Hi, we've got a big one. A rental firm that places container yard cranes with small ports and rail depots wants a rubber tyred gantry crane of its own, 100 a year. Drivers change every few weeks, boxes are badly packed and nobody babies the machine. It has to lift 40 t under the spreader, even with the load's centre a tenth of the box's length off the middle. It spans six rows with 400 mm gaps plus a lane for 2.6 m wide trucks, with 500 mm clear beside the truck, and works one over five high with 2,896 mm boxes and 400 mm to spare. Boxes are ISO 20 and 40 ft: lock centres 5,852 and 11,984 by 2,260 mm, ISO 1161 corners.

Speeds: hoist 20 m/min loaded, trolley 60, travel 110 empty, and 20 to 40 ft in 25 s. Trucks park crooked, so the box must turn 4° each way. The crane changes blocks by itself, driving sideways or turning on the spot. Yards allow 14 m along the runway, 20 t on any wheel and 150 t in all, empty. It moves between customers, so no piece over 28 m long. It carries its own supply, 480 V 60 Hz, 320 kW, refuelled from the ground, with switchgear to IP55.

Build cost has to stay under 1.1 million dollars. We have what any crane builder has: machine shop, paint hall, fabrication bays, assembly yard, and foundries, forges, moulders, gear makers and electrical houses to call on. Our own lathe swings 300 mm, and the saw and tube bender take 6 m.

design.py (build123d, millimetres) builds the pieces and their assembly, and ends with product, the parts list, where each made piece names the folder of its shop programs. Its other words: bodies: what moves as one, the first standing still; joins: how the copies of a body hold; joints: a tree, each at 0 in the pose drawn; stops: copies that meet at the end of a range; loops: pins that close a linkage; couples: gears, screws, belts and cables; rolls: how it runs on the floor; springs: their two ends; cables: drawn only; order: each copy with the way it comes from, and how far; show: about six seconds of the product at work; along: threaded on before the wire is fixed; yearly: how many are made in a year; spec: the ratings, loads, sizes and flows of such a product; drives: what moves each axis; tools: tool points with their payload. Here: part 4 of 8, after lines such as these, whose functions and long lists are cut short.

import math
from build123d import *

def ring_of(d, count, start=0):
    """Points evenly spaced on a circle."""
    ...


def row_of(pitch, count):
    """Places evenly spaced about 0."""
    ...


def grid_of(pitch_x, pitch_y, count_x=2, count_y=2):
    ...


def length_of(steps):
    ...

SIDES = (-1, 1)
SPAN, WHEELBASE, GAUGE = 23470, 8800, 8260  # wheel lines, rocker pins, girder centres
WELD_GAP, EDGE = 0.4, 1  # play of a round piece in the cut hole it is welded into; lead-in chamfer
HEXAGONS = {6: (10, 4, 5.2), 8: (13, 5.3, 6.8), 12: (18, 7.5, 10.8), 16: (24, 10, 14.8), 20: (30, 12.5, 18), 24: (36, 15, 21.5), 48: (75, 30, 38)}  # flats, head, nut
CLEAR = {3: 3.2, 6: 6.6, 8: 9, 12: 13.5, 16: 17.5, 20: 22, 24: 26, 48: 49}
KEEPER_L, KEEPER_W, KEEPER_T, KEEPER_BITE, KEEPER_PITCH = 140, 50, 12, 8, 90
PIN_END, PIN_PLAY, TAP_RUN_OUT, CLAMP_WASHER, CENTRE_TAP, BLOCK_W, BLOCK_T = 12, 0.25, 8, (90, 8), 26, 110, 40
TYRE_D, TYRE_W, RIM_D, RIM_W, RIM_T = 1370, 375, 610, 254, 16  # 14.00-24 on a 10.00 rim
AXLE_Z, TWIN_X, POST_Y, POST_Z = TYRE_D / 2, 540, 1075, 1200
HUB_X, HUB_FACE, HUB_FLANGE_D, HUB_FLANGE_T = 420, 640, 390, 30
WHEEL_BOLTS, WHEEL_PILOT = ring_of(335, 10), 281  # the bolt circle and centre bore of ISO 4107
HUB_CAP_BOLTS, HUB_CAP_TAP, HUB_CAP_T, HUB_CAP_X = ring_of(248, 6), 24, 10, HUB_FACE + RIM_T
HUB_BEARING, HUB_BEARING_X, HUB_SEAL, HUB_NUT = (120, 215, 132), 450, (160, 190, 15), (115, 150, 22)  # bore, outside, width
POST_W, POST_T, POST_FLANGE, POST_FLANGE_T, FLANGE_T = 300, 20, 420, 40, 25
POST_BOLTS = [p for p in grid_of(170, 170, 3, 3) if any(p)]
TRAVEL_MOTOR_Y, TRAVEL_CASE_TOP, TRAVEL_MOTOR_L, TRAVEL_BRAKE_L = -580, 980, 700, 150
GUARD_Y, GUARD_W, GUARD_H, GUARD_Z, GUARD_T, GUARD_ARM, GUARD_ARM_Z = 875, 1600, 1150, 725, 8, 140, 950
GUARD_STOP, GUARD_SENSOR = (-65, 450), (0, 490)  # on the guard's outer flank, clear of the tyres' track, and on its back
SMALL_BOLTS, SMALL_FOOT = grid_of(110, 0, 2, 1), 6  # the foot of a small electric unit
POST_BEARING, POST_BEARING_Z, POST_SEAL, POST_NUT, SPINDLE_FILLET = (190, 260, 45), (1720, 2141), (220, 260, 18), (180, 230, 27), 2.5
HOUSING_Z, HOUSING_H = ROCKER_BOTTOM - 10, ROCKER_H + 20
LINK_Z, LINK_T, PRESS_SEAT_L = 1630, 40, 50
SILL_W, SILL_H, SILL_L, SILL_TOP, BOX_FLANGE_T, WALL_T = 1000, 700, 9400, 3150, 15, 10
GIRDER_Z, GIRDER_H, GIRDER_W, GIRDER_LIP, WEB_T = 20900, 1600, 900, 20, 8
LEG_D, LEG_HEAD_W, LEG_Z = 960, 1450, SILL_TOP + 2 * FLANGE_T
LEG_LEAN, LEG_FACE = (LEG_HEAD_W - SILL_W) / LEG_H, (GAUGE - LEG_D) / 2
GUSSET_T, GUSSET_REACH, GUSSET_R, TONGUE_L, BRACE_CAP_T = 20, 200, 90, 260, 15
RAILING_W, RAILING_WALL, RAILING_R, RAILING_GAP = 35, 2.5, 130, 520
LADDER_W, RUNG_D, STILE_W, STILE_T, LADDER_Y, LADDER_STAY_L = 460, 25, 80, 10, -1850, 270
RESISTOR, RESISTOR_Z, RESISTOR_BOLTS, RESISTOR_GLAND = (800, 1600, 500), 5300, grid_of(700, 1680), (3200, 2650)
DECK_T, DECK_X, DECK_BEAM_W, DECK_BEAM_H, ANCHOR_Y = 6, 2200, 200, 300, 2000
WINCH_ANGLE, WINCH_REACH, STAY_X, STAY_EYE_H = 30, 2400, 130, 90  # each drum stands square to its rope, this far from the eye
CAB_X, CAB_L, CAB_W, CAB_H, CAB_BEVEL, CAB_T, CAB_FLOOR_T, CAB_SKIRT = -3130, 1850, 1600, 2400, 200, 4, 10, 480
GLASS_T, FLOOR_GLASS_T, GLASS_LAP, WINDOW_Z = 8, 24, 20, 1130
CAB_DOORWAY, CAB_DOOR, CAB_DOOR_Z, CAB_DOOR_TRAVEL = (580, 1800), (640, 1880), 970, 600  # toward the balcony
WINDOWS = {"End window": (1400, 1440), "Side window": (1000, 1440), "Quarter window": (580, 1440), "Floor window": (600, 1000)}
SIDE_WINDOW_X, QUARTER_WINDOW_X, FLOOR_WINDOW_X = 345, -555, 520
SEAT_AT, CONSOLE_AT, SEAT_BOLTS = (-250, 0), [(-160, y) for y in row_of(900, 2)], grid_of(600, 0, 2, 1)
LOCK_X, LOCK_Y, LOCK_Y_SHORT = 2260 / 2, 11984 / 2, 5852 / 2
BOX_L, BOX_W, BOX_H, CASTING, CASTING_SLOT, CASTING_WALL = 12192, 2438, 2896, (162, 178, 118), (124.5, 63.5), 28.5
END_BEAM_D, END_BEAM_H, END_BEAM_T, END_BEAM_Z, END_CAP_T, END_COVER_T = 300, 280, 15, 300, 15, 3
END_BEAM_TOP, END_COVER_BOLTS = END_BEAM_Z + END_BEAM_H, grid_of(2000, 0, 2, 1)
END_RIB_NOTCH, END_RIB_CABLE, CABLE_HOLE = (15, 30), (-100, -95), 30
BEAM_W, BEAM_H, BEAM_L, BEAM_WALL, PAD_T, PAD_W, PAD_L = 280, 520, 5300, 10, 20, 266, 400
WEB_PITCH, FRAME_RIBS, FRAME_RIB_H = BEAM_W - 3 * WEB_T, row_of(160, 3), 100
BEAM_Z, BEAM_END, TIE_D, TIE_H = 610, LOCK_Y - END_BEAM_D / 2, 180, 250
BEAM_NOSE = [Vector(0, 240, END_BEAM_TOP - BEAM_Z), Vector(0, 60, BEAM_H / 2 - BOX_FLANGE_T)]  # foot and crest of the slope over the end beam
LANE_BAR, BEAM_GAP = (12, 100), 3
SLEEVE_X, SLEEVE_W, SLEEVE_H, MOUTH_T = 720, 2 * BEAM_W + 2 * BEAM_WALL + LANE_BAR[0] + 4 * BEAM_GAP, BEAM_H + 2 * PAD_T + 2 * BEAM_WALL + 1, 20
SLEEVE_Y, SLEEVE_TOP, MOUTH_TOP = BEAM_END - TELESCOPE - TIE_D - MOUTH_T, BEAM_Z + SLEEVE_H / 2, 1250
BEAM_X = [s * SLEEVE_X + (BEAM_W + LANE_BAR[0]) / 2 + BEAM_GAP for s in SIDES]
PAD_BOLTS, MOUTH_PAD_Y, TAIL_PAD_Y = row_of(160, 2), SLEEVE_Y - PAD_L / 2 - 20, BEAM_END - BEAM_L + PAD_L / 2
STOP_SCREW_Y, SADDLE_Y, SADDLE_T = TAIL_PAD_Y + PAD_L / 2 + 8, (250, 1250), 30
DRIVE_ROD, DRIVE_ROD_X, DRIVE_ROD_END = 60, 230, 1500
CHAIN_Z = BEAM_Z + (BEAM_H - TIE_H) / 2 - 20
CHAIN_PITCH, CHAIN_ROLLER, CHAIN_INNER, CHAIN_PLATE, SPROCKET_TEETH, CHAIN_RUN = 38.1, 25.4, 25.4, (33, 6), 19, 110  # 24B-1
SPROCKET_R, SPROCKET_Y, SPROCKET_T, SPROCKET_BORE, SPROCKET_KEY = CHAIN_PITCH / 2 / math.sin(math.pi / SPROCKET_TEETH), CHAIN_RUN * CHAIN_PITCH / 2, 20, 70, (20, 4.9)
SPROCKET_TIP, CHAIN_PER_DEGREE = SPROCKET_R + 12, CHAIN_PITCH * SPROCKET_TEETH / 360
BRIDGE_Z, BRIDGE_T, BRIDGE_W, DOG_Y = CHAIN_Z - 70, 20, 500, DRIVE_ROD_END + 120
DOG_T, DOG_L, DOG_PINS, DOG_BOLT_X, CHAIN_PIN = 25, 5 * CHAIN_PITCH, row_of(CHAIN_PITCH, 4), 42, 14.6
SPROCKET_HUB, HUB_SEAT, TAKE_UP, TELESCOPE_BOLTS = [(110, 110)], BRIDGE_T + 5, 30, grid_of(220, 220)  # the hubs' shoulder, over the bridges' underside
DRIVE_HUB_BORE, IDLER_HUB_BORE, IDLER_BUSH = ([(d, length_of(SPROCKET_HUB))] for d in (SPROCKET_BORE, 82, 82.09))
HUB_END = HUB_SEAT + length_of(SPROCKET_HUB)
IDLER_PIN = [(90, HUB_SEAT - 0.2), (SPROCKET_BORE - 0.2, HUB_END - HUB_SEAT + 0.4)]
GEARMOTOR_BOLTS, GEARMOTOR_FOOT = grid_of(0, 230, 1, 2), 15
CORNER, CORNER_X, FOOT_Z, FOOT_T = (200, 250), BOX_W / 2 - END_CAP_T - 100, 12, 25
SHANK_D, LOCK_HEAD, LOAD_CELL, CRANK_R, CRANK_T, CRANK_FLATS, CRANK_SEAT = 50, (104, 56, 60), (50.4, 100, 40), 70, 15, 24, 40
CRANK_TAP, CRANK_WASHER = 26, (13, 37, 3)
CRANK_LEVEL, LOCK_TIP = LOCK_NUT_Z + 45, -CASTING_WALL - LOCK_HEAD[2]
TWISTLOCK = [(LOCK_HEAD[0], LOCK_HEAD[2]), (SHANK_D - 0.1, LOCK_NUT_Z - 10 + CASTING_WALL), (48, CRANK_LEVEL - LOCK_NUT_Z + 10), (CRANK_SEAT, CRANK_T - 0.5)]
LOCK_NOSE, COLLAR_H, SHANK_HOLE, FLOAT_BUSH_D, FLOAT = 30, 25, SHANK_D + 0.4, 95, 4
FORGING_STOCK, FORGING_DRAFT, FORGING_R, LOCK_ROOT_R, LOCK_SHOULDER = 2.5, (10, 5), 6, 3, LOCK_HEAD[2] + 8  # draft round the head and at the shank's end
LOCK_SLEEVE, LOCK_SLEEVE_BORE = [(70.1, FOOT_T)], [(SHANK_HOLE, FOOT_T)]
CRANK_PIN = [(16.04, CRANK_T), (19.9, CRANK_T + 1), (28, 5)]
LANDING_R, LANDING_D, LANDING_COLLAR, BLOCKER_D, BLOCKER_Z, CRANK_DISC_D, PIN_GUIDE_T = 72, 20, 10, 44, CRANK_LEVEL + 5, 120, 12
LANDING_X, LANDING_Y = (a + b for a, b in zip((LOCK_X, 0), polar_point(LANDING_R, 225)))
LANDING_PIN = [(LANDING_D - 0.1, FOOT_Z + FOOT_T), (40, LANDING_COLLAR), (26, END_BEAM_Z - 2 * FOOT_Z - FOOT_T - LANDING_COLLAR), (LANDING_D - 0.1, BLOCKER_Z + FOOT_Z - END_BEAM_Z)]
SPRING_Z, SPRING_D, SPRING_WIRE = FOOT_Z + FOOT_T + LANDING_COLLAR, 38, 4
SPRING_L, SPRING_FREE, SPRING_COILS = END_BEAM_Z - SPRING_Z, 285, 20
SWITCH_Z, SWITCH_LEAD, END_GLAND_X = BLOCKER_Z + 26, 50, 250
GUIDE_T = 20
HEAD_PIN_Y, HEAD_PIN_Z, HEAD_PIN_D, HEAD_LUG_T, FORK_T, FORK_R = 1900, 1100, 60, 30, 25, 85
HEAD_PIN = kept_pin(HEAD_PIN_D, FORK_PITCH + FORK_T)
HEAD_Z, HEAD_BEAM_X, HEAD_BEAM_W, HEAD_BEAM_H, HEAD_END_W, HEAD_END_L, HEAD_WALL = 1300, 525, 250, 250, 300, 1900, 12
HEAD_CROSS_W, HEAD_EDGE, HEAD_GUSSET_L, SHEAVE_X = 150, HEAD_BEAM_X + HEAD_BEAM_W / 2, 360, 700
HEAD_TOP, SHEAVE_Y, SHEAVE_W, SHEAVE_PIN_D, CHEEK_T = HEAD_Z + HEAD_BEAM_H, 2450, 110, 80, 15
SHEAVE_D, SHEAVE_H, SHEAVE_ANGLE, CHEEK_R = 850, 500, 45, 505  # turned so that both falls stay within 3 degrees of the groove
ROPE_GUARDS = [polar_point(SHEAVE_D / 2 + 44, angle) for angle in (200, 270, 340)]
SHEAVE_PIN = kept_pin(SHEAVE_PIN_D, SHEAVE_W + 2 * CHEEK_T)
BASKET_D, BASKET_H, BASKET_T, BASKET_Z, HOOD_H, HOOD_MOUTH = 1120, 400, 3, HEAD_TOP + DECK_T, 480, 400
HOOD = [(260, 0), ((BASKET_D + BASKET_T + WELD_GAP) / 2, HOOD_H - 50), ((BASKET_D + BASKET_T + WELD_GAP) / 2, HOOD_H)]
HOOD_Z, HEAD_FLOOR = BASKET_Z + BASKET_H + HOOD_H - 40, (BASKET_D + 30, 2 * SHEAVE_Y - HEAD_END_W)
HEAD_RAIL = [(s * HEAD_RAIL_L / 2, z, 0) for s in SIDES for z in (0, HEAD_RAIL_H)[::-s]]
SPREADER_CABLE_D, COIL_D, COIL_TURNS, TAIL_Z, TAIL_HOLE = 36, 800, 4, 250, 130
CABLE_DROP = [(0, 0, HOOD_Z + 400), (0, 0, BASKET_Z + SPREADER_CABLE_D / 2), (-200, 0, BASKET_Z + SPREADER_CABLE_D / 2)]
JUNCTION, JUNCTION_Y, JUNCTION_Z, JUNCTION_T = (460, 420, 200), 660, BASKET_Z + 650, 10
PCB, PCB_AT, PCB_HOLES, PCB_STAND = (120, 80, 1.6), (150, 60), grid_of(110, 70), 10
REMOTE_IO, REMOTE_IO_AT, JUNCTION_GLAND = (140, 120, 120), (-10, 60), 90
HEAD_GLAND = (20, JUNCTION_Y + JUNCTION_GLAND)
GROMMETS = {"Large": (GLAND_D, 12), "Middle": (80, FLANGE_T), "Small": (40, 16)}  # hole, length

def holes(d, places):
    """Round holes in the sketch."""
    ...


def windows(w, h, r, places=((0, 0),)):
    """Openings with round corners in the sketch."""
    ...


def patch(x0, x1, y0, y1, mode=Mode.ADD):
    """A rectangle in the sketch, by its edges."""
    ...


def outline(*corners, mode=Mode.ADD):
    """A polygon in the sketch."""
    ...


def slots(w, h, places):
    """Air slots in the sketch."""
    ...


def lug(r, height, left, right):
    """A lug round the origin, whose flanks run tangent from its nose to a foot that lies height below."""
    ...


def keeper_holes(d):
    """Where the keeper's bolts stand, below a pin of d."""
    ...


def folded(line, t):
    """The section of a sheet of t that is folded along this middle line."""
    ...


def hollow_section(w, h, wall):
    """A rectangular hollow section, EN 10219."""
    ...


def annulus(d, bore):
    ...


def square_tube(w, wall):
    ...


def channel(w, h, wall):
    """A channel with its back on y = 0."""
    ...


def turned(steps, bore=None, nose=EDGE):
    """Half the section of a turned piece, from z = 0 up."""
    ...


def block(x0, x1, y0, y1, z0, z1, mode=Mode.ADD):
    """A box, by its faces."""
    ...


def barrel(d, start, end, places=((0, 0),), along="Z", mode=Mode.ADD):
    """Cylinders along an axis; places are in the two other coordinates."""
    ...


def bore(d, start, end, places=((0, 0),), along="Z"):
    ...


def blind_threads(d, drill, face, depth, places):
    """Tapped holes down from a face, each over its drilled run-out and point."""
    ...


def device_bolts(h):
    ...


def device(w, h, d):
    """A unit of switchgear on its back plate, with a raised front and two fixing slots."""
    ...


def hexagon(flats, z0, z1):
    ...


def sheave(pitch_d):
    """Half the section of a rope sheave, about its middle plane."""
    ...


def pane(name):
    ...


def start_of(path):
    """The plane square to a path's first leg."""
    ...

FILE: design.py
def make_cab_door_side():
    """Side wall toward the balcony, with the doorway."""
    with BuildPart() as piece:
        with BuildSketch():
            patch(-CAB_L / 2, CAB_L / 2, 0, CAB_H - CAB_SKIRT)
            windows(*WINDOWS["Side window"], 40, [(SIDE_WINDOW_X, WINDOW_Z)])
            windows(*CAB_DOORWAY, 40, [(QUARTER_WINDOW_X, CAB_DOOR_Z)])
        extrude(amount=CAB_T / 2, both=True)
    return piece.part


def make_cab_door_frame():
    """Two tracks and two posts."""
    w, h = CAB_DOOR[0] / 2, CAB_DOOR[1] / 2
    with BuildPart() as piece:
        block(-w - 30, w + CAB_DOOR_TRAVEL + 30, -h - 25, h + 25, 0, 26)
        block(-w, w + CAB_DOOR_TRAVEL, 15 - h, h - 15, 0, 26, Mode.SUBTRACT)
        block(-w, w + CAB_DOOR_TRAVEL, -h - 0.2, h + 0.2, 10.8, 23.2, Mode.SUBTRACT)
        block(0, 2 * w + CAB_DOOR_TRAVEL, 15 - h, h - 15, 0, GLASS_T + 2, Mode.SUBTRACT)
    return piece.part


def make_cab_door():
    """Slides forward over the side window."""
    with BuildPart() as piece:
        with BuildSketch(Plane.XY.offset(11)):
            Rectangle(*CAB_DOOR)
        extrude(amount=12)
    return piece.part


def make_cab_floor():
    """The driver looks down between his feet."""
    with BuildPart() as piece:
        with BuildSketch():
            Rectangle(CAB_L + 30, CAB_W + 30)
            windows(*WINDOWS["Floor window"], 40, [(FLOOR_WINDOW_X, 0)])
            holes(8, [(x + u, y) for x, y in (SEAT_AT, *CONSOLE_AT) for u, _ in SEAT_BOLTS])
        extrude(amount=CAB_FLOOR_T / 2, both=True)
    return piece.part


def make_end_window():
    """Bonded to an end wall."""
    with BuildPart() as piece:
        with BuildSketch():
            pane("End window")
        extrude(amount=GLASS_T / 2, both=True)
    return piece.part


def make_side_window():
    """Bonded to a side wall."""
    with BuildPart() as piece:
        with BuildSketch():
            pane("Side window")
        extrude(amount=GLASS_T / 2, both=True)
    return piece.part


def make_quarter_window():
    """Bonded to a side wall."""
    with BuildPart() as piece:
        with BuildSketch():
            pane("Quarter window")
        extrude(amount=GLASS_T / 2, both=True)
    return piece.part


def make_floor_window():
    """Bonded to the floor."""
    with BuildPart() as piece:
        with BuildSketch():
            pane("Floor window")
        extrude(amount=FLOOR_GLASS_T / 2, both=True)
    return piece.part


def make_driver_seat():
    """Faces the spreader."""
    with BuildPart() as piece:
        block(-330, 330, -150, 150, 0, SMALL_FOOT)
        barrel(160, 0, 380)
        block(-240, 260, -250, 250, 380, 490)
        block(-260, -150, -240, 240, 490, 1200)
        bore(CLEAR[8], 0, SMALL_FOOT, SEAT_BOLTS)
    return piece.part


def make_console():
    """One at each hand."""
    with BuildPart() as piece:
        block(-330, 330, -100, 100, 0, SMALL_FOOT)
        block(-240, 240, -100, 100, 0, 680)
        barrel(35, 680, 830, [(60, 0)])
        barrel(40, 680, 710, [(-120, 0)])
        block(200, 230, -100, 100, 680, 880)
        bore(CLEAR[8], 0, SMALL_FOOT, SEAT_BOLTS)
    return piece.part


# ---------------------------------------------------------------- headblock
def make_head_beam():
    """Long beam of the headblock, for 100 kN m between a sheave and its pin."""
    with BuildPart() as piece:
        with BuildSketch():
            hollow_section(HEAD_BEAM_W, HEAD_BEAM_H, HEAD_WALL)
        extrude(amount=(2 * SHEAVE_Y - HEAD_END_W) / 2, both=True)
    return piece.part


def make_head_end_beam():
    """Carries two sheaves."""
    with BuildPart() as piece:
        with BuildSketch():
            hollow_section(HEAD_END_W, HEAD_BEAM_H, HEAD_WALL)
        extrude(amount=HEAD_END_L / 2, both=True)
    return piece.part


def make_head_cross_member():
    """Ties the head beams behind two lugs."""
    with BuildPart() as piece:
        with BuildSketch():
            hollow_section(HEAD_CROSS_W, HEAD_BEAM_H, HEAD_WALL)
        extrude(amount=HEAD_BEAM_X - HEAD_BEAM_W / 2, both=True)
    return piece.part


def make_head_lug():
    """Wraps the corner of a head beam, and hangs in a fork of the spreader."""
    side, rise, top = HEAD_EDGE - SLEEVE_X, HEAD_Z - HEAD_PIN_Z, HEAD_TOP - 2 * HEAD_WALL - HEAD_PIN_Z
    with BuildPart() as piece:
        with BuildSketch():
            lug(FORK_R, rise, side - HEAD_BEAM_W + 2 * HEAD_WALL, FORK_R)
            outline((side, -rise), (FORK_R, -rise), (side + 40, -top), (side, -top))
            holes(HEAD_PIN_D, [(0, 0)])
        extrude(amount=HEAD_LUG_T / 2, both=True)
    return piece.part


def make_head_gusset():
    """Flares a head beam out to the end beam."""
    with BuildPart() as piece:
        with BuildSketch():
            outline((0, 0), (HEAD_END_L / 2 - HEAD_EDGE, 0), (HEAD_END_L / 2 - HEAD_EDGE, -20), (20, -HEAD_GUSSET_L), (0, -HEAD_GUSSET_L))
        extrude(amount=HEAD_WALL / 2, both=True)
    return piece.part


def make_head_end_cap():
    """Closes an end beam."""
    with BuildPart() as piece:
        with BuildSketch():
            RectangleRounded(HEAD_END_W, HEAD_BEAM_H, 2 * HEAD_WALL)
        extrude(amount=WEB_T / 2, both=True)
    return piece.part


def make_head_floor():
    """Deck from end to end, under the basket; the spreader's cables go down through it."""
    with BuildPart() as piece:
        with BuildSketch():
            RectangleRounded(*HEAD_FLOOR, 20)
            holes(GROMMETS["Middle"][0], [HEAD_GLAND])
        extrude(amount=DECK_T / 2, both=True)
    return piece.part


def make_head_rail():
    """Hand rail along a head beam."""
    with BuildPart() as piece:
        with BuildLine() as path:
            FilletPolyline(*HEAD_RAIL, radius=RAILING_R)
        with BuildSketch(start_of(HEAD_RAIL)):
            square_tube(RAILING_W, RAILING_WALL)
        sweep(path=path.line)
    return piece.part

def make_large_cheek():
    """Shrouds the lower half of a sheave; its foot crosses both webs of the end beam."""
    with BuildPart() as piece:
        with BuildSketch():
            Circle(CHEEK_R)
            patch(-CHEEK_R, CHEEK_R, -SHEAVE_H, 0, Mode.INTERSECT)
            outline((CHEEK_R, 0), (120, 110), (-120, 110), (-CHEEK_R, 0))
            patch(-280, 280, -SHEAVE_H, 0)
            holes(SHEAVE_PIN_D, [(0, 0)])
            holes(12, keeper_holes(SHEAVE_PIN_D))
            holes(RUNG_D + WELD_GAP, ROPE_GUARDS)
        extrude(amount=CHEEK_T / 2, both=True)
    return piece.part


def make_rope_guard():
    """Three stand 6.5 off the rim, and keep a slack rope in its groove."""
    with BuildPart() as piece:
        barrel(RUNG_D, -SHEAVE_W / 2 - CHEEK_T, SHEAVE_W / 2 + CHEEK_T)
    return piece.part


def make_large_sheave():
    """Pitch diameter 33 ropes."""
    with BuildPart() as piece:
        with BuildSketch(Plane.XZ):
            sheave(SHEAVE_D)
        revolve(axis=Axis.Z)
    return piece.part


def make_sheave_bearing():
    """Inner ring, between the cheeks."""
    with BuildPart() as piece:
        with BuildSketch(Plane.XZ):
            outline((SHEAVE_PIN_D / 2, -SHEAVE_W / 2), (70, -SHEAVE_W / 2), (70, 5 - SHEAVE_W / 2), (76, 0), (70, SHEAVE_W / 2 - 5), (70, SHEAVE_W / 2), (SHEAVE_PIN_D / 2, SHEAVE_W / 2))
        revolve(axis=Axis.Z)
    return piece.part


def make_sheave_pin():
    """Axle of a sheave."""
    with BuildPart() as piece:
        with BuildSketch(Plane.XZ):
            turned(SHEAVE_PIN)
        revolve(axis=Axis.Z)
    return piece.part


def make_stay_eye():
    """Takes the rope of an auxiliary winch."""
    with BuildPart() as piece:
        with BuildSketch():
            lug(45, STAY_EYE_H, -135, 135)
            holes(30, [(0, 0)])
        extrude(amount=GUSSET_T / 2, both=True)
    return piece.part


def make_basket_ring():
    """The spreader's cable coils into it."""
    with BuildPart() as piece:
        with BuildSketch():
            annulus(BASKET_D, BASKET_D - 2 * BASKET_T)
        extrude(amount=BASKET_H / 2, both=True)
        bore(TAIL_HOLE, 0, BASKET_D, [(0, TAIL_Z - BASKET_H / 2)], "Y")
    return piece.part


def make_basket_hood():
    """Spun cone that leads the cable in; it lies mouth down on the mandrel."""
    with BuildPart() as piece:
        with BuildSketch(Plane.XZ):
            folded([(HOOD_MOUTH / 2, 0), *HOOD], BASKET_T)
        revolve(axis=Axis.Z)
    return piece.part


def make_spreader_cable():
    """The foot of the hanging cable, where it drops through the hood onto the basket's floor."""
    with BuildPart() as piece:
        with BuildLine() as path:
            FilletPolyline(*CABLE_DROP, radius=5 * SPREADER_CABLE_D)
        with BuildSketch(start_of(CABLE_DROP)):
            Circle(SPREADER_CABLE_D / 2)
        sweep(path=path.line)
    return piece.part


def make_junction_panel():
    """Stands beside the basket and carries the spreader's electronics."""
    with BuildPart() as piece:
        with BuildSketch():
            patch(-JUNCTION[0] / 2 - 50, JUNCTION[0] / 2 + 50, BASKET_Z - JUNCTION_Z, JUNCTION[1] / 2 + 20)
            holes(8, [*grid_of(JUNCTION[0] + 40, 0, 2, 1), *[(REMOTE_IO_AT[0], REMOTE_IO_AT[1] + v) for _, v in device_bolts(REMOTE_IO[1])]])
            holes(3, [(x + PCB_AT[0], y + PCB_AT[1]) for x, y in PCB_HOLES])
            holes(TAIL_HOLE, [(0, BASKET_Z + TAIL_Z - JUNCTION_Z)])
        extrude(amount=JUNCTION_T / 2, both=True)
    return piece.part


def make_junction_hood():
    """Covers the electronics."""
    w, h, d = JUNCTION
    with BuildPart() as piece:
        block(-w / 2, w / 2, -h / 2, h / 2, 0, d)
        block(-w / 2 - 40, w / 2 + 40, -40, 40, 0, SMALL_FOOT)
        block(2 - w / 2, w / 2 - 2, 2 - h / 2, h / 2 - 2, 0, d - 2, Mode.SUBTRACT)
        block(-80, 60, -h, 0, JUNCTION_GLAND - 22, JUNCTION_GLAND + 22, Mode.SUBTRACT)
        bore(CLEAR[8], 0, SMALL_FOOT, grid_of(w + 40, 0, 2, 1))
    return piece.part


def make_remote_io():
    """Switches the spreader's motors."""
    with BuildPart() as piece:
        device(*REMOTE_IO)
    return piece.part


def make_interlock_board():
    """Lets the twistlocks turn only when all four corners have landed."""
    with BuildPart() as piece:
        with BuildSketch():
            Rectangle(*PCB[:2])
            holes(CLEAR[3], PCB_HOLES)
        extrude(amount=PCB[2])
    return piece.part


def make_board_standoff():
    """Carries the board."""
    with BuildPart() as piece:
        hexagon(5.5, 0, PCB_STAND)
        barrel(3, -6, 0)
        bore(3, 3, PCB_STAND)
    return piece.part


def make_board_screw():
    """Pan head screw."""
    with BuildPart() as piece:
        barrel(5.6, 0, 2.4)
        barrel(3, -6, 0)
    return piece.part


def make_headblock_pin():
    """Four hang the spreader under the headblock."""
    with BuildPart() as piece:
        with BuildSketch(Plane.XZ):
            turned(HEAD_PIN)
        revolve(axis=Axis.Z)
    return piece.part


# ---------------------------------------------------------------- spreader
def make_frame_beam():
    """Two telescopic beams slide in it, side by side."""
    with BuildPart() as piece:
        with BuildSketch():
            hollow_section(SLEEVE_W, SLEEVE_H, BEAM_WALL)
        extrude(amount=SLEEVE_Y, both=True)
        lane = BEAM_X[1] - SLEEVE_X
        bore(CLEAR[8], -SLEEVE_H, SLEEVE_H, [(s * lane, -s * (MOUTH_PAD_Y + v)) for s in SIDES for v in PAD_BOLTS], "Y")
        bore(CLEAR[16], 0, SLEEVE_H, [(s * lane, -s * STOP_SCREW_Y) for s in SIDES], "Y")
    return piece.part


def make_lane_bar():
    """Stands along the floor of a frame beam, and keeps each beam's tail in its lane."""
    with BuildPart() as piece:
        with BuildSketch():
            Rectangle(2 * SLEEVE_Y, LANE_BAR[1])
        extrude(amount=LANE_BAR[0] / 2, both=True)
    return piece.part


def make_frame_saddle():
    """Spans the top of a frame beam, over the tail of a drawn-out beam."""
    with BuildPart() as piece:
        with BuildSketch():
            patch(BEAM_WALL - SLEEVE_W / 2, SLEEVE_W / 2 - BEAM_WALL, *SADDLE_Y)
            holes(16, [(BEAM_X[1] - SLEEVE_X, STOP_SCREW_Y)])
        extrude(amount=SADDLE_T / 2, both=True)
    return piece.part


def make_frame_rib():
    """Three back the floor of a frame beam under each mouth pad, and lead its 350 kN into the webs."""
    edge = SLEEVE_W / 2
    half = [(edge + 20, -FRAME_RIB_H), (edge + 60, -40), (edge + 25, 300)]
    with BuildPart() as piece:
        with BuildSketch():
            outline(*half, *[(-x, y) for x, y in half[::-1]])
            windows(SLEEVE_W + WELD_GAP, SLEEVE_H, 2 * BEAM_WALL, [(0, SLEEVE_H / 2)])
        extrude(amount=FLANGE_T / 2, both=True)
    return piece.part


def make_mouth_plate():
    """Joins the frame beams at one end, up to the headblock, and guides two telescopic beams."""
    edge, shoulder = SLEEVE_X + SLEEVE_W / 2 + 40, SLEEVE_H / 2 + 70
    with BuildPart() as piece:
        with BuildSketch():
            RectangleRounded(2 * edge, SLEEVE_H + 140, 40)
            outline((edge - 40, shoulder), (SLEEVE_X, MOUTH_TOP - BEAM_Z), (-SLEEVE_X, MOUTH_TOP - BEAM_Z), (40 - edge, shoulder))
            windows(BEAM_W + BEAM_GAP, SLEEVE_H - 2 * BEAM_WALL + 1, 0.5, [(x, 0) for x in BEAM_X])
            windows(DRIVE_ROD + 60, DRIVE_ROD + 40, 20, [(-DRIVE_ROD_X, CHAIN_Z - BEAM_Z)])
        extrude(amount=MOUTH_T / 2, both=True)
    return piece.part


def make_frame_lug():
    """One side of a fork; it stands across a frame beam, from web to web."""
    with BuildPart() as piece:
        with BuildSketch():
            lug(FORK_R, HEAD_PIN_Z - SLEEVE_TOP, *row_of(SLEEVE_W - 4 * BEAM_WALL, 2))
            holes(HEAD_PIN_D, [(0, 0)])
            holes(12, keeper_holes(HEAD_PIN_D))
        extrude(amount=FORK_T / 2, both=True)
    return piece.part


def make_drive_bridge():
    """Spans the frame; the telescope's gearmotor slides in its slots to tension the chain."""
    with BuildPart() as piece:
        with BuildSketch():
            Rectangle(2 * SLEEVE_X - SLEEVE_W, BRIDGE_W)
            SlotCenterToCenter(TAKE_UP, SPROCKET_BORE + 20, rotation=90, mode=Mode.SUBTRACT)
            with Locations(*TELESCOPE_BOLTS):
                SlotCenterToCenter(TAKE_UP, CLEAR[20], rotation=90, mode=Mode.SUBTRACT)
        extrude(amount=BRIDGE_T / 2, both=True)
    return piece.part


def make_idler_bridge():
    """Spans the frame and carries the idler's pin."""
    with BuildPart() as piece:
        with BuildSketch():
            Rectangle(2 * SLEEVE_X - SLEEVE_W, BRIDGE_W)
            holes(IDLER_PIN[0][0] + WELD_GAP, [(0, 0)])
        extrude(amount=BRIDGE_T / 2, both=True)
    return piece.part


def make_telescopic_flange():
    """Bottom of a telescopic beam; the pad at its tail is bolted from inside."""
    with BuildPart() as piece:
        with BuildSketch():
            Rectangle(BEAM_W, BEAM_L)
            holes(CLEAR[8], [(0, (PAD_L - BEAM_L) / 2 + v) for v in PAD_BOLTS])
        extrude(amount=BOX_FLANGE_T / 2, both=True)
    return piece.part


def make_telescopic_top():
    """Top of a telescopic beam, out to the crest of its nose."""
    with BuildPart() as piece:
        with BuildSketch():
            patch(-BEAM_W / 2, BEAM_W / 2, -BEAM_L / 2, BEAM_L / 2 + BEAM_NOSE[1].Y)
            holes(CLEAR[8], [(0, (PAD_L - BEAM_L) / 2 + v) for v in PAD_BOLTS])
        extrude(amount=BOX_FLANGE_T / 2, both=True)
    return piece.part


def make_telescopic_web():
    """Side of a telescopic beam. It butts on the end beam's back, and its nose slopes down over that beam's top."""
    end, edge = BEAM_L / 2, BEAM_H / 2 - BOX_FLANGE_T
    with BuildPart() as piece:
        with BuildSketch():
            outline((-end, -edge), (end, -edge), (end, BEAM_NOSE[0].Z), *[(end + p.Y, p.Z) for p in BEAM_NOSE], (-end, edge))
            holes(CABLE_HOLE, [(end - SWITCH_LEAD, SWITCH_Z - BEAM_Z)])
        extrude(amount=WEB_T / 2, both=True)
    return piece.part


def make_slide_pad():
    """Greased pad over and under a beam, at the mouth and at its tail; it is dressed to set the beam's play."""
    with BuildPart() as piece:
        with BuildSketch():
            RectangleRounded(PAD_W, PAD_L, 10)
            holes(8, [(0, v) for v in PAD_BOLTS])
        extrude(amount=PAD_T / 2, both=True)
    return piece.part


def make_beam_tie():
    """Joins a pair of telescopic beams behind the end beam, and meets the frame at 20 ft."""
    with BuildPart() as piece:
        with BuildSketch():
            hollow_section(TIE_D, TIE_H, 8)
        extrude(amount=(2 * SLEEVE_X - WEB_PITCH - WEB_T) / 2, both=True)
    return piece.part


def make_beam_cap():
    """Closes the nose of a telescopic beam."""
    with BuildPart() as piece:
        with BuildSketch():
            Rectangle(BEAM_W, (BEAM_NOSE[1] - BEAM_NOSE[0]).length)
        extrude(amount=WEB_T / 2, both=True)
    return piece.part


def make_drive_rod():
    """Pushes an end out from the chain."""
    with BuildPart() as piece:
        with BuildSketch():
            hollow_section(DRIVE_ROD, DRIVE_ROD, 4)
        extrude(amount=(BEAM_END - TIE_D - DRIVE_ROD_END) / 2, both=True)
    return piece.part


def make_chain_dog():
    """Welded to a drive rod, and bolted between the lugs of the chain's attachment links."""
    with BuildPart() as piece:
        with BuildSketch():
            patch(24, DRIVE_ROD_X - DRIVE_ROD / 2 - SPROCKET_R, -DOG_L / 2, DOG_L / 2)
            holes(CLEAR[12], [(DOG_BOLT_X, y) for y in DOG_PINS])
        extrude(amount=DOG_T / 2, both=True)
    return piece.part


def make_chain():
    """Endless; one strand moves each end."""
    # Drawn as a band without its single links, slotted where the pins of the attachment links travel
    with BuildPart() as piece:
        with BuildSketch():
            SlotCenterToCenter(2 * SPROCKET_Y, 2 * SPROCKET_R + CHAIN_PLATE[0], rotation=90)
            SlotCenterToCenter(2 * SPROCKET_Y, 2 * SPROCKET_R - CHAIN_PLATE[0], rotation=90, mode=Mode.SUBTRACT)
            slots(CHAIN_PIN + 0.2, 2 * DOG_Y + DOG_L, grid_of(2 * SPROCKET_R, 0, 2, 1))
        extrude(amount=(CHAIN_INNER + 2 * CHAIN_PLATE[1]) / 2, both=True)
        with BuildSketch():
            with GridLocations(0, 2 * SPROCKET_Y, 1, 2):
                Circle(SPROCKET_TIP + 0.2)
        extrude(amount=CHAIN_INNER / 2, both=True, mode=Mode.SUBTRACT)
    return piece.part


def make_attachment_links():
    """Outer links of the chain, whose plates run out into lugs."""
    edge, inner = CHAIN_PLATE[0] / 2, CHAIN_INNER / 2 + CHAIN_PLATE[1] + 0.1
    outer = inner + 5
    with BuildPart() as piece:
        for s in SIDES:
            block(-edge, 23, -DOG_L / 2, DOG_L / 2, s * inner, s * outer)
            block(edge + 0.5, 23, -DOG_L / 2, DOG_L / 2, s * DOG_T / 2, s * outer)
            block(edge + 0.5, DOG_BOLT_X + 20, -DOG_L / 2, DOG_L / 2, s * DOG_T / 2, s * (DOG_T / 2 + CHAIN_PLATE[1]))
        barrel(CHAIN_PIN, -outer - 2, outer + 2, [(0, y) for y in DOG_PINS])
        bore(CLEAR[12], -outer, outer, [(DOG_BOLT_X, y) for y in DOG_PINS])
    return piece.part


def make_sprocket():
    """19 teeth for chain 24B."""
    with BuildPart() as piece:
        with BuildSketch():
            Circle(SPROCKET_TIP)
            with PolarLocations(SPROCKET_R, SPROCKET_TEETH):
                Circle(CHAIN_ROLLER / 2 + 0.2, mode=Mode.SUBTRACT)
                outline((-4.4, -12.1), (16, -19.5), (16, 19.5), (-4.4, 12.1), mode=Mode.SUBTRACT)
            holes(SPROCKET_HUB[0][0] + WELD_GAP, [(0, 0)])
        extrude(amount=SPROCKET_T / 2, both=True)
    return piece.part


def make_drive_hub():
    """Gives the driving sprocket a key long enough for 2800 N m; keyway to DIN 6885."""
    with BuildPart() as piece:
        with BuildSketch(Plane.XZ):
            turned(SPROCKET_HUB, DRIVE_HUB_BORE)
        revolve(axis=Axis.Z)
        block(0, SPROCKET_BORE / 2 + SPROCKET_KEY[1], -SPROCKET_KEY[0] / 2, SPROCKET_KEY[0] / 2, 0, length_of(SPROCKET_HUB), Mode.SUBTRACT)
    return piece.part


def make_idler_hub():
    """Holds the idle sprocket's bush."""
    with BuildPart() as piece:
        with BuildSketch(Plane.XZ):
            turned(SPROCKET_HUB, IDLER_HUB_BORE)
        revolve(axis=Axis.Z)
    return piece.part


def make_idler_pin():
    """Axle of the idle sprocket, welded into its bridge."""
    with BuildPart() as piece:
        with BuildSketch(Plane.XZ):
            turned(IDLER_PIN)
        revolve(axis=Axis.Z)
        blind_threads(16, 14, length_of(IDLER_PIN), CENTRE_TAP, [(0, 0)])
    return piece.part


def make_idler_bush():
    """Pressed into the idler's hub."""
    with BuildPart() as piece:
        with BuildSketch(Plane.XZ):
            turned(IDLER_BUSH, DRIVE_HUB_BORE)
        revolve(axis=Axis.Z)
    return piece.part


def make_telescope_gearmotor():
    """Bevel gearmotor with brake and encoder, flanged under its bridge."""
    with BuildPart() as piece:
        block(-140, 140, -140, 140, 0, 40)
        block(-120, 120, -120, 120, 0, 260)
        barrel(220, 120, 560, [(0, 135)], "X")
        bore(SPROCKET_BORE + 0.1, 0, 200)
        bore(200, 70, 130)
        bore(20, 0, 30, TELESCOPE_BOLTS)
    return piece.part


def make_telescope_shaft():
    """Output shaft, with a shoulder, a key and a tapped centre."""
    with BuildPart() as piece:
        barrel(SPROCKET_BORE - 0.03, 0.5 - HUB_END, 199)
        barrel(190, 70.1, 129.9)
        barrel(SPROCKET_BORE + 16, -HUB_SEAT, -2)
        block(0, SPROCKET_BORE / 2 + 4.5, -SPROCKET_KEY[0] / 2, SPROCKET_KEY[0] / 2, 0.5 - HUB_END, -HUB_SEAT)
        bore(16, -HUB_END, CENTRE_TAP - HUB_END)
    return piece.part


def make_clamp_washer():
    """Keeps a hub on its shaft, and spreads a bolt's load under the cab's roof."""
    with BuildPart() as piece:
        with BuildSketch():
            annulus(CLAMP_WASHER[0], CLEAR[16])
        extrude(amount=CLAMP_WASHER[1] / 2, both=True)
    return piece.part


def make_end_beam():
    """Channel that houses the twistlocks' linkage; it opens outward."""
    with BuildPart() as piece:
        with BuildSketch():
            channel(END_BEAM_H, END_BEAM_D, END_BEAM_T)
        extrude(amount=(BOX_W - 2 * END_CAP_T) / 2, both=True)
        for d, x, y in ((SHANK_D + FLOAT, LOCK_X, 0), (LANDING_D + 0.5, LANDING_X, LANDING_Y)):
            bore(d, 0, END_BEAM_H, [(END_BEAM_D / 2 + y, s * x) for s in SIDES], "X")
        bore(CRANK_SEAT + 10, -END_BEAM_H, 0, [(END_BEAM_D / 2, 0)], "X")
        bore(12, -END_BEAM_H, 0, [(END_BEAM_D / 2 + v, u) for u, v in GEARMOTOR_BOLTS], "X")
        bore(18, 0, END_BEAM_T, [(END_BEAM_Z + END_BEAM_H / 2 - SWITCH_Z, s * LANDING_X) for s in SIDES], "Y")
        bore(GROMMETS["Small"][0], 0, END_BEAM_T, [(0, END_GLAND_X)], "Y")
    return piece.part


def make_end_beam_cap():
    """Closes the end beam and carries the corner housing."""
    with BuildPart() as piece:
        with BuildSketch():
            outline((-CORNER[1] / 2, FOOT_Z), (CORNER[1] / 2, FOOT_Z), (END_BEAM_D / 2, END_BEAM_Z), (END_BEAM_D / 2, END_BEAM_TOP), (-END_BEAM_D / 2, END_BEAM_TOP), (-END_BEAM_D / 2, END_BEAM_Z))
        extrude(amount=END_CAP_T / 2, both=True)
    return piece.part


def make_end_beam_rib():
    """Leads the load from the channel up into a wall of a telescopic beam; the lock bar and a cable pass through."""
    bar = CRANK_LEVEL + 1.5 * CRANK_T - END_BEAM_Z - END_BEAM_H / 2
    with BuildPart() as piece:
        with BuildSketch():
            patch(END_BEAM_T - END_BEAM_D / 2, END_BEAM_D / 2 - WALL_T, END_BEAM_T - END_BEAM_H / 2, END_BEAM_H / 2 - END_BEAM_T)
            patch(END_RIB_NOTCH[0], END_BEAM_D, bar - END_RIB_NOTCH[1] / 2, bar + END_RIB_NOTCH[1] / 2, Mode.SUBTRACT)
            holes(CABLE_HOLE, [END_RIB_CABLE])
        extrude(amount=END_BEAM_T / 2, both=True)
    return piece.part


def make_cover_post():
    """Props the channel's open side and takes a cover screw."""
    with BuildPart() as piece:
        with BuildSketch():
            Rectangle(60, END_BEAM_H - 2 * END_BEAM_T)
            holes(8, [(0, 0)])
        extrude(amount=WALL_T / 2, both=True)
    return piece.part


def make_end_cover():
    """Closes the linkage in."""
    with BuildPart() as piece:
        with BuildSketch():
            RectangleRounded(BOX_W - 2 * END_CAP_T, END_BEAM_H, 8)
            holes(CLEAR[8], END_COVER_BOLTS)
        extrude(amount=END_COVER_T / 2, both=True)
    return piece.part


def make_corner_housing():
    """Stands on the container's corner."""
    with BuildPart() as piece:
        with BuildSketch():
            hollow_section(*CORNER, 12)
        extrude(amount=(END_BEAM_Z - FOOT_Z - FOOT_T) / 2, both=True)
    return piece.part


def make_corner_foot():
    """Holds a twistlock's rubber bush and guides the landing pin; it is turned over for the other corner."""
    with BuildPart() as piece:
        with BuildSketch():
            RectangleRounded(*CORNER, 10)
            holes(FLOAT_BUSH_D, [(LOCK_X - CORNER_X, 0)])
            holes(LANDING_D, [(LANDING_X - CORNER_X, LANDING_Y)])
        extrude(amount=FOOT_T / 2, both=True)
    return piece.part


def make_float_bush():
    """Centres a twistlock, and lets it give 4 every way to find a container's hole."""
    with BuildPart() as piece:
        with BuildSketch():
            annulus(FLOAT_BUSH_D + 0.1, round(LOCK_SLEEVE[0][0]))
        extrude(amount=FOOT_T)
    return piece.part


def make_lock_sleeve():
    """Guides a twistlock's shank, and carries the horns."""
    with BuildPart() as piece:
        with BuildSketch(Plane.XZ):
            turned(LOCK_SLEEVE, LOCK_SLEEVE_BORE)
        revolve(axis=Axis.Z)
    return piece.part


def make_lock_horn():
    """Two stand beside each shank in the slot of an ISO 1161 corner casting, and take the side loads; the head's cone leads them in."""
    with BuildPart() as piece:
        with BuildSketch():
            SlotOverall(*LOCK_HEAD[:2], rotation=90)
            holes(SHANK_HOLE, [(0, 0)])
            patch(-SHANK_D, SHANK_D, -LOCK_HEAD[0], 14, Mode.SUBTRACT)
        extrude(amount=COLLAR_H / 2, both=True)
    return piece.part


def make_corner_guide():
    """Leads the spreader onto the container's side."""
    with BuildPart() as piece:
        with BuildSketch():
            outline((0, END_BEAM_Z), (0, FOOT_Z), (10, -20), (10, -120), (110, -380), (140, -380), (90, 0), (40, END_BEAM_Z))
        extrude(amount=GUIDE_T / 2, both=True)
    return piece.part


def twistlock_forging():
    """The drop-forged blank, parted on its middle plane; the grain runs from the shank into the head."""
    head, shank, top = LOCK_HEAD[0] / 2, SHANK_D / 2 + FORGING_STOCK, length_of(TWISTLOCK) + 1.5 * FORGING_STOCK
    half, fall = [(head - LOCK_NOSE, 0), (head, LOCK_NOSE), (head, LOCK_SHOULDER)], head * math.tan(math.radians(FORGING_DRAFT[1]))
    collar, neck = head - 2 * FORGING_R, (shank, LOCK_SHOULDER + FORGING_R)
    with BuildPart() as blank:
        with BuildSketch(Plane.XZ):
            outline(*half, *[(-x, z) for x, z in half[::-1]])
            fillet(vertices(), 2 * FORGING_R)
        extrude(amount=LOCK_HEAD[1] / 2, taper=FORGING_DRAFT[0])
        fillet(blank.faces().sort_by(Axis.Y)[0].edges(), FORGING_R)
        mirror(about=Plane.XZ)
        with BuildSketch(Plane.XZ):
            outline((0, LOCK_NOSE), (collar, LOCK_NOSE), (collar, LOCK_SHOULDER - 3), neck, (shank, top + 1), (0, top + 1))
            fillet(vertices().sort_by_distance(neck)[0], FORGING_R)
        revolve(axis=Axis.Z)
        with BuildSketch(Plane.YZ):
            outline((-head, 0), (head, 0), (head, top - fall), (0, top), (-head, top - fall))
            patch(-LOCK_HEAD[1] / 2, LOCK_HEAD[1] / 2, 0, top, Mode.INTERSECT)
        extrude(amount=head, both=True, mode=Mode.INTERSECT)
        fillet(blank.edges().filter_by(GeomType.ELLIPSE).filter_by_position(Axis.Z, top / 2, top), FORGING_STOCK)
    return blank.part


def make_twistlock():
    """Its forged head passes the slot of an ISO 1161 corner casting, and turns under it. Shank and shoulder are turned."""
    top = length_of(TWISTLOCK)
    with BuildPart() as piece:
        add(twistlock_forging())
        with BuildSketch(Plane.XZ):
            turned([(2 * LOCK_HEAD[0], LOCK_HEAD[2]), *TWISTLOCK[1:]])
            fillet(vertices().sort_by_distance((SHANK_D / 2, LOCK_HEAD[2]))[0], LOCK_ROOT_R)
        revolve(axis=Axis.Z, mode=Mode.INTERSECT)
        for s in SIDES:
            block(-CRANK_SEAT, CRANK_SEAT, s * CRANK_FLATS / 2, s * CRANK_SEAT, top - TWISTLOCK[-1][1], top, Mode.SUBTRACT)
        bore(12, top - CRANK_TAP, top)
        bore(10.25, top - CRANK_TAP - 8, top)
    return piece.part


def make_load_cell():
    """Weighs one corner."""
    with BuildPart() as piece:
        with BuildSketch():
            annulus(LOAD_CELL[1], LOAD_CELL[0])
        extrude(amount=LOAD_CELL[2])
    return piece.part


def make_twistlock_nut():
    """Carries a quarter of the load, and sets the head's play under the casting."""
    with BuildPart() as piece:
        hexagon(HEXAGONS[48][0], 0, HEXAGONS[48][2])
        bore(48, 0, HEXAGONS[48][2])
    return piece.part


def make_lock_crank():
    """Sits on two flats. Locked and unlocked, one of its notches stands at the landing pin."""
    with BuildPart() as piece:
        with BuildSketch(mode=Mode.PRIVATE) as seat:
            Circle(CRANK_SEAT / 2 + 0.1)
            Rectangle(2 * CRANK_SEAT, CRANK_FLATS + 0.2, rotation=-45, mode=Mode.INTERSECT)
        with BuildSketch():
            Circle(CRANK_DISC_D / 2)
            holes(BLOCKER_D + 4, ring_of(2 * LANDING_R, 4)[1:])
            SlotCenterPoint((CRANK_R / 2, 0), (CRANK_R, 0), 40)
            add(seat.sketch, mode=Mode.SUBTRACT)
            holes(16, [(CRANK_R, 0)])
        extrude(amount=CRANK_T / 2, both=True)
    return piece.part


def make_crank_washer():
    """Keeps a crank on its flats."""
    with BuildPart() as piece:
        with BuildSketch():
            annulus(CRANK_WASHER[1], CRANK_WASHER[0])
        extrude(amount=CRANK_WASHER[2])
    return piece.part


def make_lock_bar():
    """Links the three cranks of an end beam."""
    with BuildPart() as piece:
        with BuildSketch():
            SlotCenterToCenter(2 * LOCK_X, 40)
            holes(20, grid_of(LOCK_X, 0, 3, 1))
        extrude(amount=CRANK_T / 2, both=True)
    return piece.part


def make_crank_pin():
    """Headed pin, pressed into a crank."""
    with BuildPart() as piece:
        with BuildSketch(Plane.XZ):
            turned(CRANK_PIN)
        revolve(axis=Axis.Z)
    return piece.part


def make_lock_gearmotor():
    """Worm gearmotor with two position switches, on the end beam."""
    with BuildPart() as piece:
        block(-85, 85, -135, 135, 0, GEARMOTOR_FOOT)
        block(-85, 85, -85, 85, 0, 160)
        barrel(140, 85, 360, [(0, 85)], "X")
        bore(CRANK_SEAT + 0.1, 0, 120)
        bore(140, 50, 90)
        bore(CLEAR[12], 0, GEARMOTOR_FOOT, GEARMOTOR_BOLTS)
    return piece.part


def make_lock_shaft():
    """Output shaft, with two flats for the middle crank."""
    end = CRANK_LEVEL - END_BEAM_TOP
    with BuildPart() as piece:
        barrel(CRANK_SEAT, end + 0.5, 119)
        barrel(130, 50.1, 89.9)
        for s in SIDES:
            block(-CRANK_SEAT, CRANK_SEAT, s * CRANK_FLATS / 2, s * CRANK_SEAT, end, end + CRANK_T, Mode.SUBTRACT)
        bore(12, end, end + CRANK_TAP)
    return piece.part


def make_landing_pin():
    """The container pushes it up by 12."""
    with BuildPart() as piece:
        with BuildSketch(Plane.XZ):
            turned(LANDING_PIN)
        revolve(axis=Axis.Z)
        blind_threads(12, 10.25, BLOCKER_Z, CRANK_TAP, [(0, 0)])
    return piece.part


def make_landing_collar():
    """Lies 10 deep in a crank's notch and blocks the twistlock until this corner has landed."""
    with BuildPart() as piece:
        with BuildSketch():
            annulus(BLOCKER_D, CLEAR[12])
        extrude(amount=CRANK_T / 2, both=True)
    return piece.part


def make_pin_guide():
    """Backs the landing pin just under its collar."""
    with BuildPart() as piece:
        with BuildSketch():
            lug(20, END_BEAM_D / 2 - END_BEAM_T + LANDING_Y, -30, 30)
            holes(LANDING_D + 0.5, [(0, 0)])
        extrude(amount=PIN_GUIDE_T / 2, both=True)
    return piece.part


def make_landing_spring():
    """Presses the landing pin down."""
    with BuildPart() as piece:
        with BuildSketch():
            annulus(SPRING_D, SPRING_D - 2 * SPRING_WIRE)
        extrude(amount=SPRING_L)
    return piece.part


def make_landing_switch():
    """Sees the raised collar of a landing pin."""
    with BuildPart() as piece:
        barrel(18, BLOCKER_D / 2 + 4 - LANDING_Y - END_BEAM_D / 2, 0)
        hexagon(24, 0, 8)
    return piece.part


def make_container():
    """The load: corrugated box with corner castings."""
    w, l, inset = BOX_W / 2, BOX_L / 2, 40
    ribs = row_of(278, 42)
    wave = [p for y in ribs for p in ((w - inset, y - 104), (w - 4, y - 36), (w - 4, y + 36), (w - inset, y + 104))]
    side = [(w - inset, 60 - l), *wave, (w - inset, l - 60)]
    roof = [p for y in ribs for p in ((y - 90, -31), (y - 50, -6), (y + 50, -6), (y + 90, -31))]
    with BuildPart() as piece:
        for s in SIDES:
            for z0, z1 in ((-70, -10), (10 - BOX_H, 160 - BOX_H)):
                block(s * (w - 60), s * (w - 2), 2 - l, l - 2, z0, z1)
                block(2 - w, w - 2, s * (l - 150), s * (l - 2), z0, z1)
        corners = grid_of(BOX_W - CASTING[0], BOX_L - CASTING[1])
        with Locations(*[(x, y, -BOX_H / 2) for x, y in corners]):
            Box(CASTING[0] - 8, CASTING[1] - 8, BOX_H - 20)
        with Locations(*[(x, y, z) for x, y in corners for z in (-CASTING[2] / 2, CASTING[2] / 2 - BOX_H)]):
            Box(*CASTING)
        with BuildSketch(Plane.XY.offset(-30)):
            outline(*side, *[(-x, -y) for x, y in side])
        extrude(amount=60 - BOX_H)
        with BuildSketch(Plane.YZ):
            outline(*roof, (roof[-1][0], -40), (roof[0][0], -40))
        extrude(amount=w - 110, both=True)
        block(inset + 4 - w, w - inset - 4, 100 - l, l - 100, 170 - BOX_H, -44, Mode.SUBTRACT)
        bore(130, 12 - CASTING[2], -CASTING_WALL, grid_of(2 * LOCK_X, 2 * LOCK_Y))
        with BuildSketch():
            with GridLocations(2 * LOCK_X, 2 * LOCK_Y, 2, 2):
                SlotOverall(*CASTING_SLOT, rotation=90)
        extrude(amount=-CASTING_WALL, mode=Mode.SUBTRACT)
    return piece.part


def make_door_bar():
    """Locking bar of the container's doors, with its guides and handle."""
    with BuildPart() as piece:
        barrel(34, 170 - BOX_H, -80, [(0, -20)])
        for z in (-300, -1000, 1100 - BOX_H, 400 - BOX_H):
            block(-55, 55, -40, 0, z - 35, z + 35)
        block(-120, 120, -30, -10, 800 - BOX_H, 840 - BOX_H)
    return piece.part


# ---------------------------------------------------------------- bolts and nuts
# From M12 up they are of grade 10.9 and preloaded; those in shafts, pads and covers go in with thread locker
def make_bolt(d, length):
    """Hexagon bolt ISO 4017, about the face under its head."""
    flats, head, _ = HEXAGONS[d]
    with BuildPart() as piece:
        hexagon(flats, 0, head)
        barrel(d, -length, 0)
    return piece.part


def make_nut(d):
    """Hexagon nut ISO 4032."""
    flats, _, height = HEXAGONS[d]
    with BuildPart() as piece:
        hexagon(flats, 0, height)
        bore(d, 0, height)
    return piece.part


# ---------------------------------------------------------------- putting it together
X, Y, Z = Vector(1, 0, 0), Vector(0, 1, 0), Vector(0, 0, 1)
HALF_TURN, UPSIDE_DOWN = Rot(0, 0, 180), Rot(180, 0, 0)
PLACES, BODIES = {}, {"portal": []}
JOINS, JOINTS, STOPS, LOOPS, COUPLES, DRIVES, SPRINGS, WHEELS, CABLES, ORDER = ([] for _ in range(10))


def laid(origin, x, y):
    """A piece's place, by the ways in which its x and y point."""
    return Plane(origin, x_dir=x, z_dir=x.cross(y)).location


def xz(x, y, z):
    return laid((x, y, z), X, Z)


def yz(x, y, z):
    return laid((x, y, z), Y, Z)


def resistor_wall():
    """The face of the straps on the far right leg's leaning wall."""
    return laid((SILL_W / 2 + LEG_LEAN * (RESISTOR_Z - LEG_Z), GAUGE / 2, RESISTOR_Z), Y, Vector(LEG_LEAN, 0, 1).normalized()) * Pos(0, 0, GUSSET_T + 0.01)


def turn_for(side):
    return HALF_TURN if side < 0 else Pos()


def axis_of(place):
    return Plane(place).z_dir


def numbers(vector):
    return [round(v, 5) + 0.0 for v in vector]


class Unit:
    """A sub-assembly: its place, the body that its pieces move with, and the steps that build it."""

    def __init__(self, place, body, steps=None):
        self.place, self.body, self.steps = place, body, [] if steps is None else steps

    def view(self, place=Pos(), body=None):
        """The same sub-assembly, seen from another origin."""
        return Unit(self.place * place, body or self.body, self.steps)

    def aside(self, place=Pos(), body=None):
        """A sub-assembly that is built apart and mounted later."""
        return Unit(self.place * place, body or self.body)

    def at(self, *point):
        return numbers((self.place * Pos(*point)).position)

    def way(self, vector):
        return numbers((self.place * Pos(vector)).position - self.place.position)

    def copy(self, piece, place=Pos(), body=None, **joins):
        PLACES.setdefault(piece, []).append(self.place * place)
        name = f"{piece}-{len(PLACES[piece])}"
        BODIES.setdefault(body or self.body, []).append(name)
        JOINS.extend([name, other, kind] for kind, others in joins.items() for other in others)
        return name

    def step(self, names, come=Z, far=600):
        """come: the way the pieces come from, a list of moves from their place outward, or how they are formed in place."""
        how = {"in_place": come} if isinstance(come, str) else {"path": [self.way(v) for v in come]} if isinstance(come, list) else {"from": self.way(come), "travel": far}
        self.steps.append({"put": names, **(how if any("put" in step for step in self.steps) else {})})
        return names

    def put(self, piece, *places, come=Z, far=600, body=None, **joins):
        return self.step([self.copy(piece, place, body, **joins) for place in places or [Pos()]], come, far)

    def mount(self, other, name, come=Z, far=3000):
        self.steps.append({"group": name, "steps": other.steps})
        self.step(["@" + name], come, far)

    def bolts(self, size, face, places, body=None, come=None):
        """Bolts whose heads bear on this face."""
        return self.put("Bolt " + size, *[face * Pos(*p) for p in places], come=come or axis_of(face), far=200, body=body)

    def joint(self, name, kind, on, moves, at, axis, **more):
        JOINTS.append({"name": name, "type": kind, "on": on, "moves": moves, "at": self.at(*at), "axis": self.way(axis), **more})

    def hinge(self, name, on, at, axis, **more):
        """A hinge that has the name of the body it moves."""
        self.joint(name, "hinge", on, name, at, axis, **more)

    def loop(self, a, b, at):
        LOOPS.append({"between": [a, b], "at": self.at(*at), "axis": self.way(Z)})

    def pin(self, piece, steps, middle):
        """A pin through two lugs, with its keeper plate and bolts."""
        grip, spots = steps[0][1] - PIN_END, keeper_holes(round(steps[0][0]))
        self.put(piece, middle * Pos(0, 0, -grip / 2 - PIN_END), come=axis_of(middle), far=grip + 200)
        self.put("Keeper plate", middle * Pos(0, spots[0][1], (grip + KEEPER_T) / 2), come=[Plane(middle).y_dir * -12, axis_of(middle) * 200])
        self.bolts("M12x25", middle * Pos(0, 0, grip / 2 + KEEPER_T), spots)

    def through_bolts(self, size, face, places, grip, from_ends=False):
        """Bolts with their nuts; in a hollow section each nut comes in from the nearer end."""
        self.bolts(size, face, places)
        for group in [[p] for p in places] if from_ends else [places]:
            way_in = [Z * -40, Y * math.copysign(160, group[0][1])] if from_ends else -Z
            self.put("Nut " + size.split("x")[0], *[face * Pos(x, y, -grip) * UPSIDE_DOWN for x, y in group], come=way_in, far=100)

    def flange_bolts(self, face, places):
        self.through_bolts("M24x80", face * Pos(0, 0, FLANGE_T), places, 2 * FLANGE_T)

    def clamp(self, face, places=((0, 0),), body=None, come=None):
        """A thick washer and its bolt."""
        self.put("Clamp washer", *[face * Pos(x, y, CLAMP_WASHER[1] / 2) for x, y in places], come=come or axis_of(face), far=200, body=body)
        self.bolts("M16x30", face * Pos(0, 0, CLAMP_WASHER[1]), places, body, come)


def drive(joint, by, rated, peak, speed, **more):
    DRIVES.append({"joint": joint, "by": by, "rated": rated, "peak": peak, "speed": speed, "brake": True, **more})


def stop(joint, at, a, b):
    STOPS.append({"joint": joint, "at": at, "between": [a, b]})

def fit_wheel(axle):
    rim, tyre = axle.step([axle.copy("Rim", Pos(0, 0, TWIN_X)), axle.copy("Tyre", Pos(0, 0, TWIN_X))])
    axle.bolts("M24x45", Pos(0, 0, HUB_FACE + RIM_T), WHEEL_BOLTS)
    WHEELS.append([axle.body, tyre])


def axles_of(post, names):
    for s, name in zip(SIDES, names):
        post.hinge(name, post.body, (s * TWIN_X, 0, AXLE_Z), Vector(post.way(X)))
    return [post.view(turn_for(s) * yz(0, 0, AXLE_Z), name) for s, name in zip(SIDES, names)]


def king_pin(post, piece, head, hand):
    """A spindle with its steering plate, which lies face down in a bogie of the other hand."""
    spindle = post.put("Steering spindle", Pos(0, 0, POST_Z), weld=head)
    return spindle, post.put(piece, laid((0, 0, LINK_Z), X * hand, Y), far=900, weld=spindle)


def lower_cone(post, spindle):
    # Seals and grommets are drawn as fitted, without the oversize of their rubber
    post.put("Post seal", Pos(0, 0, HOUSING_Z + 3), press=spindle)
    post.put("Post bearing cone", Pos(0, 0, POST_BEARING_Z[0]), press=spindle)


def driven_post(post, corner, hand):
    """The inner post, on its wheel reducer. With the locks drawn, its outer wheel steers it by rolling round it."""
    stem = post.aside()
    spindle, plate = king_pin(stem, "Steering plate", stem.put("Post flange", Pos(0, 0, POST_Z + POST_FLANGE_T / 2)), hand)
    lower_cone(stem, spindle)
    axles = axles_of(post, [f"{corner} free wheel", f"{corner} travel"][::hand])
    motor = post.copy("Travel motor", Pos(0, TRAVEL_MOTOR_Y, TRAVEL_CASE_TOP))
    outputs = [axle.copy("Wheel flange") for axle in axles]
    case = post.copy("Wheel reducer")
    post.step([case, motor, post.copy("Travel brake", Pos(0, TRAVEL_MOTOR_Y, TRAVEL_CASE_TOP + TRAVEL_MOTOR_L)), *outputs])
    post.mount(stem, f"{corner} stem", far=900)
    for s in SIDES:
        post.bolts("M24x80", Pos(0, 0, POST_Z + POST_FLANGE_T), [p for p in POST_BOLTS if (p[0] > 0) == (s > 0)], come=[Z * 100, X * s * 900])
    for axle in axles:
        fit_wheel(axle)
    drive(f"{corner} travel", [case, outputs[hand > 0]], 17000, 30000, 181)
    return plate


def idle_post(post, corner, hand):
    """The outer post, with two hubs and the wheel guard."""
    head = post.put("Post head", Pos(0, 0, POST_Z + POST_FLANGE_T / 2))
    spindle, plate = king_pin(post, "Idle steering plate", head, hand)
    cheeks = post.put("Post cheek", *[yz(s * (POST_W - POST_T) / 2, 0, AXLE_Z) for s in SIDES], come=-Z, weld=head)
    axles, stubs = axles_of(post, [f"{corner} idle wheel {k}" for k in (1, 2)]), []
    for axle, cheek in zip(axles, cheeks):
        stubs += axle.put("Stub axle", body=post.body, weld=[cheek, *stubs])
    webs = [post.put("Post web", xz(0, s * POST_W / 2 - s * POST_T / 2, (POST_Z + AXLE_Z) / 2), come=Y * s, weld=head + cheeks) for s in SIDES]
    arm = post.put("Guard arm", xz(0, (GUARD_Y + (POST_W - GUARD_T) / 2) / 2, GUARD_ARM_Z), come=Y, weld=webs[1])
    post.put("Wheel guard", Pos(0, GUARD_Y, GUARD_Z), come=Y, weld=arm)
    lower_cone(post, spindle)
    back = xz(GUARD_SENSOR[0], GUARD_Y - GUARD_T / 2, GUARD_Z + GUARD_SENSOR[1])
    post.put("Obstacle sensor", back, come=Z)
    post.bolts("M6x12", back * Pos(0, 0, SMALL_FOOT), SMALL_BOLTS)
    small_unit(post, "Stop button", laid((hand * (GUARD_W + GUARD_T) / 2, GUARD_Y + GUARD_STOP[0], GUARD_Z + GUARD_STOP[1]), Z, Y * -hand))
    for axle in axles:
        unit = axle.aside()
        hub = unit.put("Wheel hub", Pos(0, 0, HUB_X))
        unit.put("Hub flange", Pos(0, 0, HUB_FACE - HUB_FLANGE_T / 2), weld=hub)
        unit.put("Hub seal", Pos(0, 0, HUB_X + 3), come=-Z, press=hub)
        unit.step([unit.copy("Hub bearing cup", Pos(0, 0, HUB_BEARING_X), press=hub), unit.copy("Hub bearing cone", Pos(0, 0, HUB_BEARING_X), post.body)])
        axle.mount(unit, axle.body + " hub", far=600)
        axle.put("Hub nut", Pos(0, 0, HUB_BEARING_X + HUB_BEARING[2]), body=post.body)
        axle.put("Hub spacer", Pos(0, 0, HUB_BEARING_X + HUB_BEARING[2]))
        axle.put("Hub cap", Pos(0, 0, HUB_CAP_X + HUB_CAP_T / 2))
        axle.bolts("M12x30", Pos(0, 0, HUB_CAP_X + HUB_CAP_T), HUB_CAP_BOLTS)
        fit_wheel(axle)
    return plate
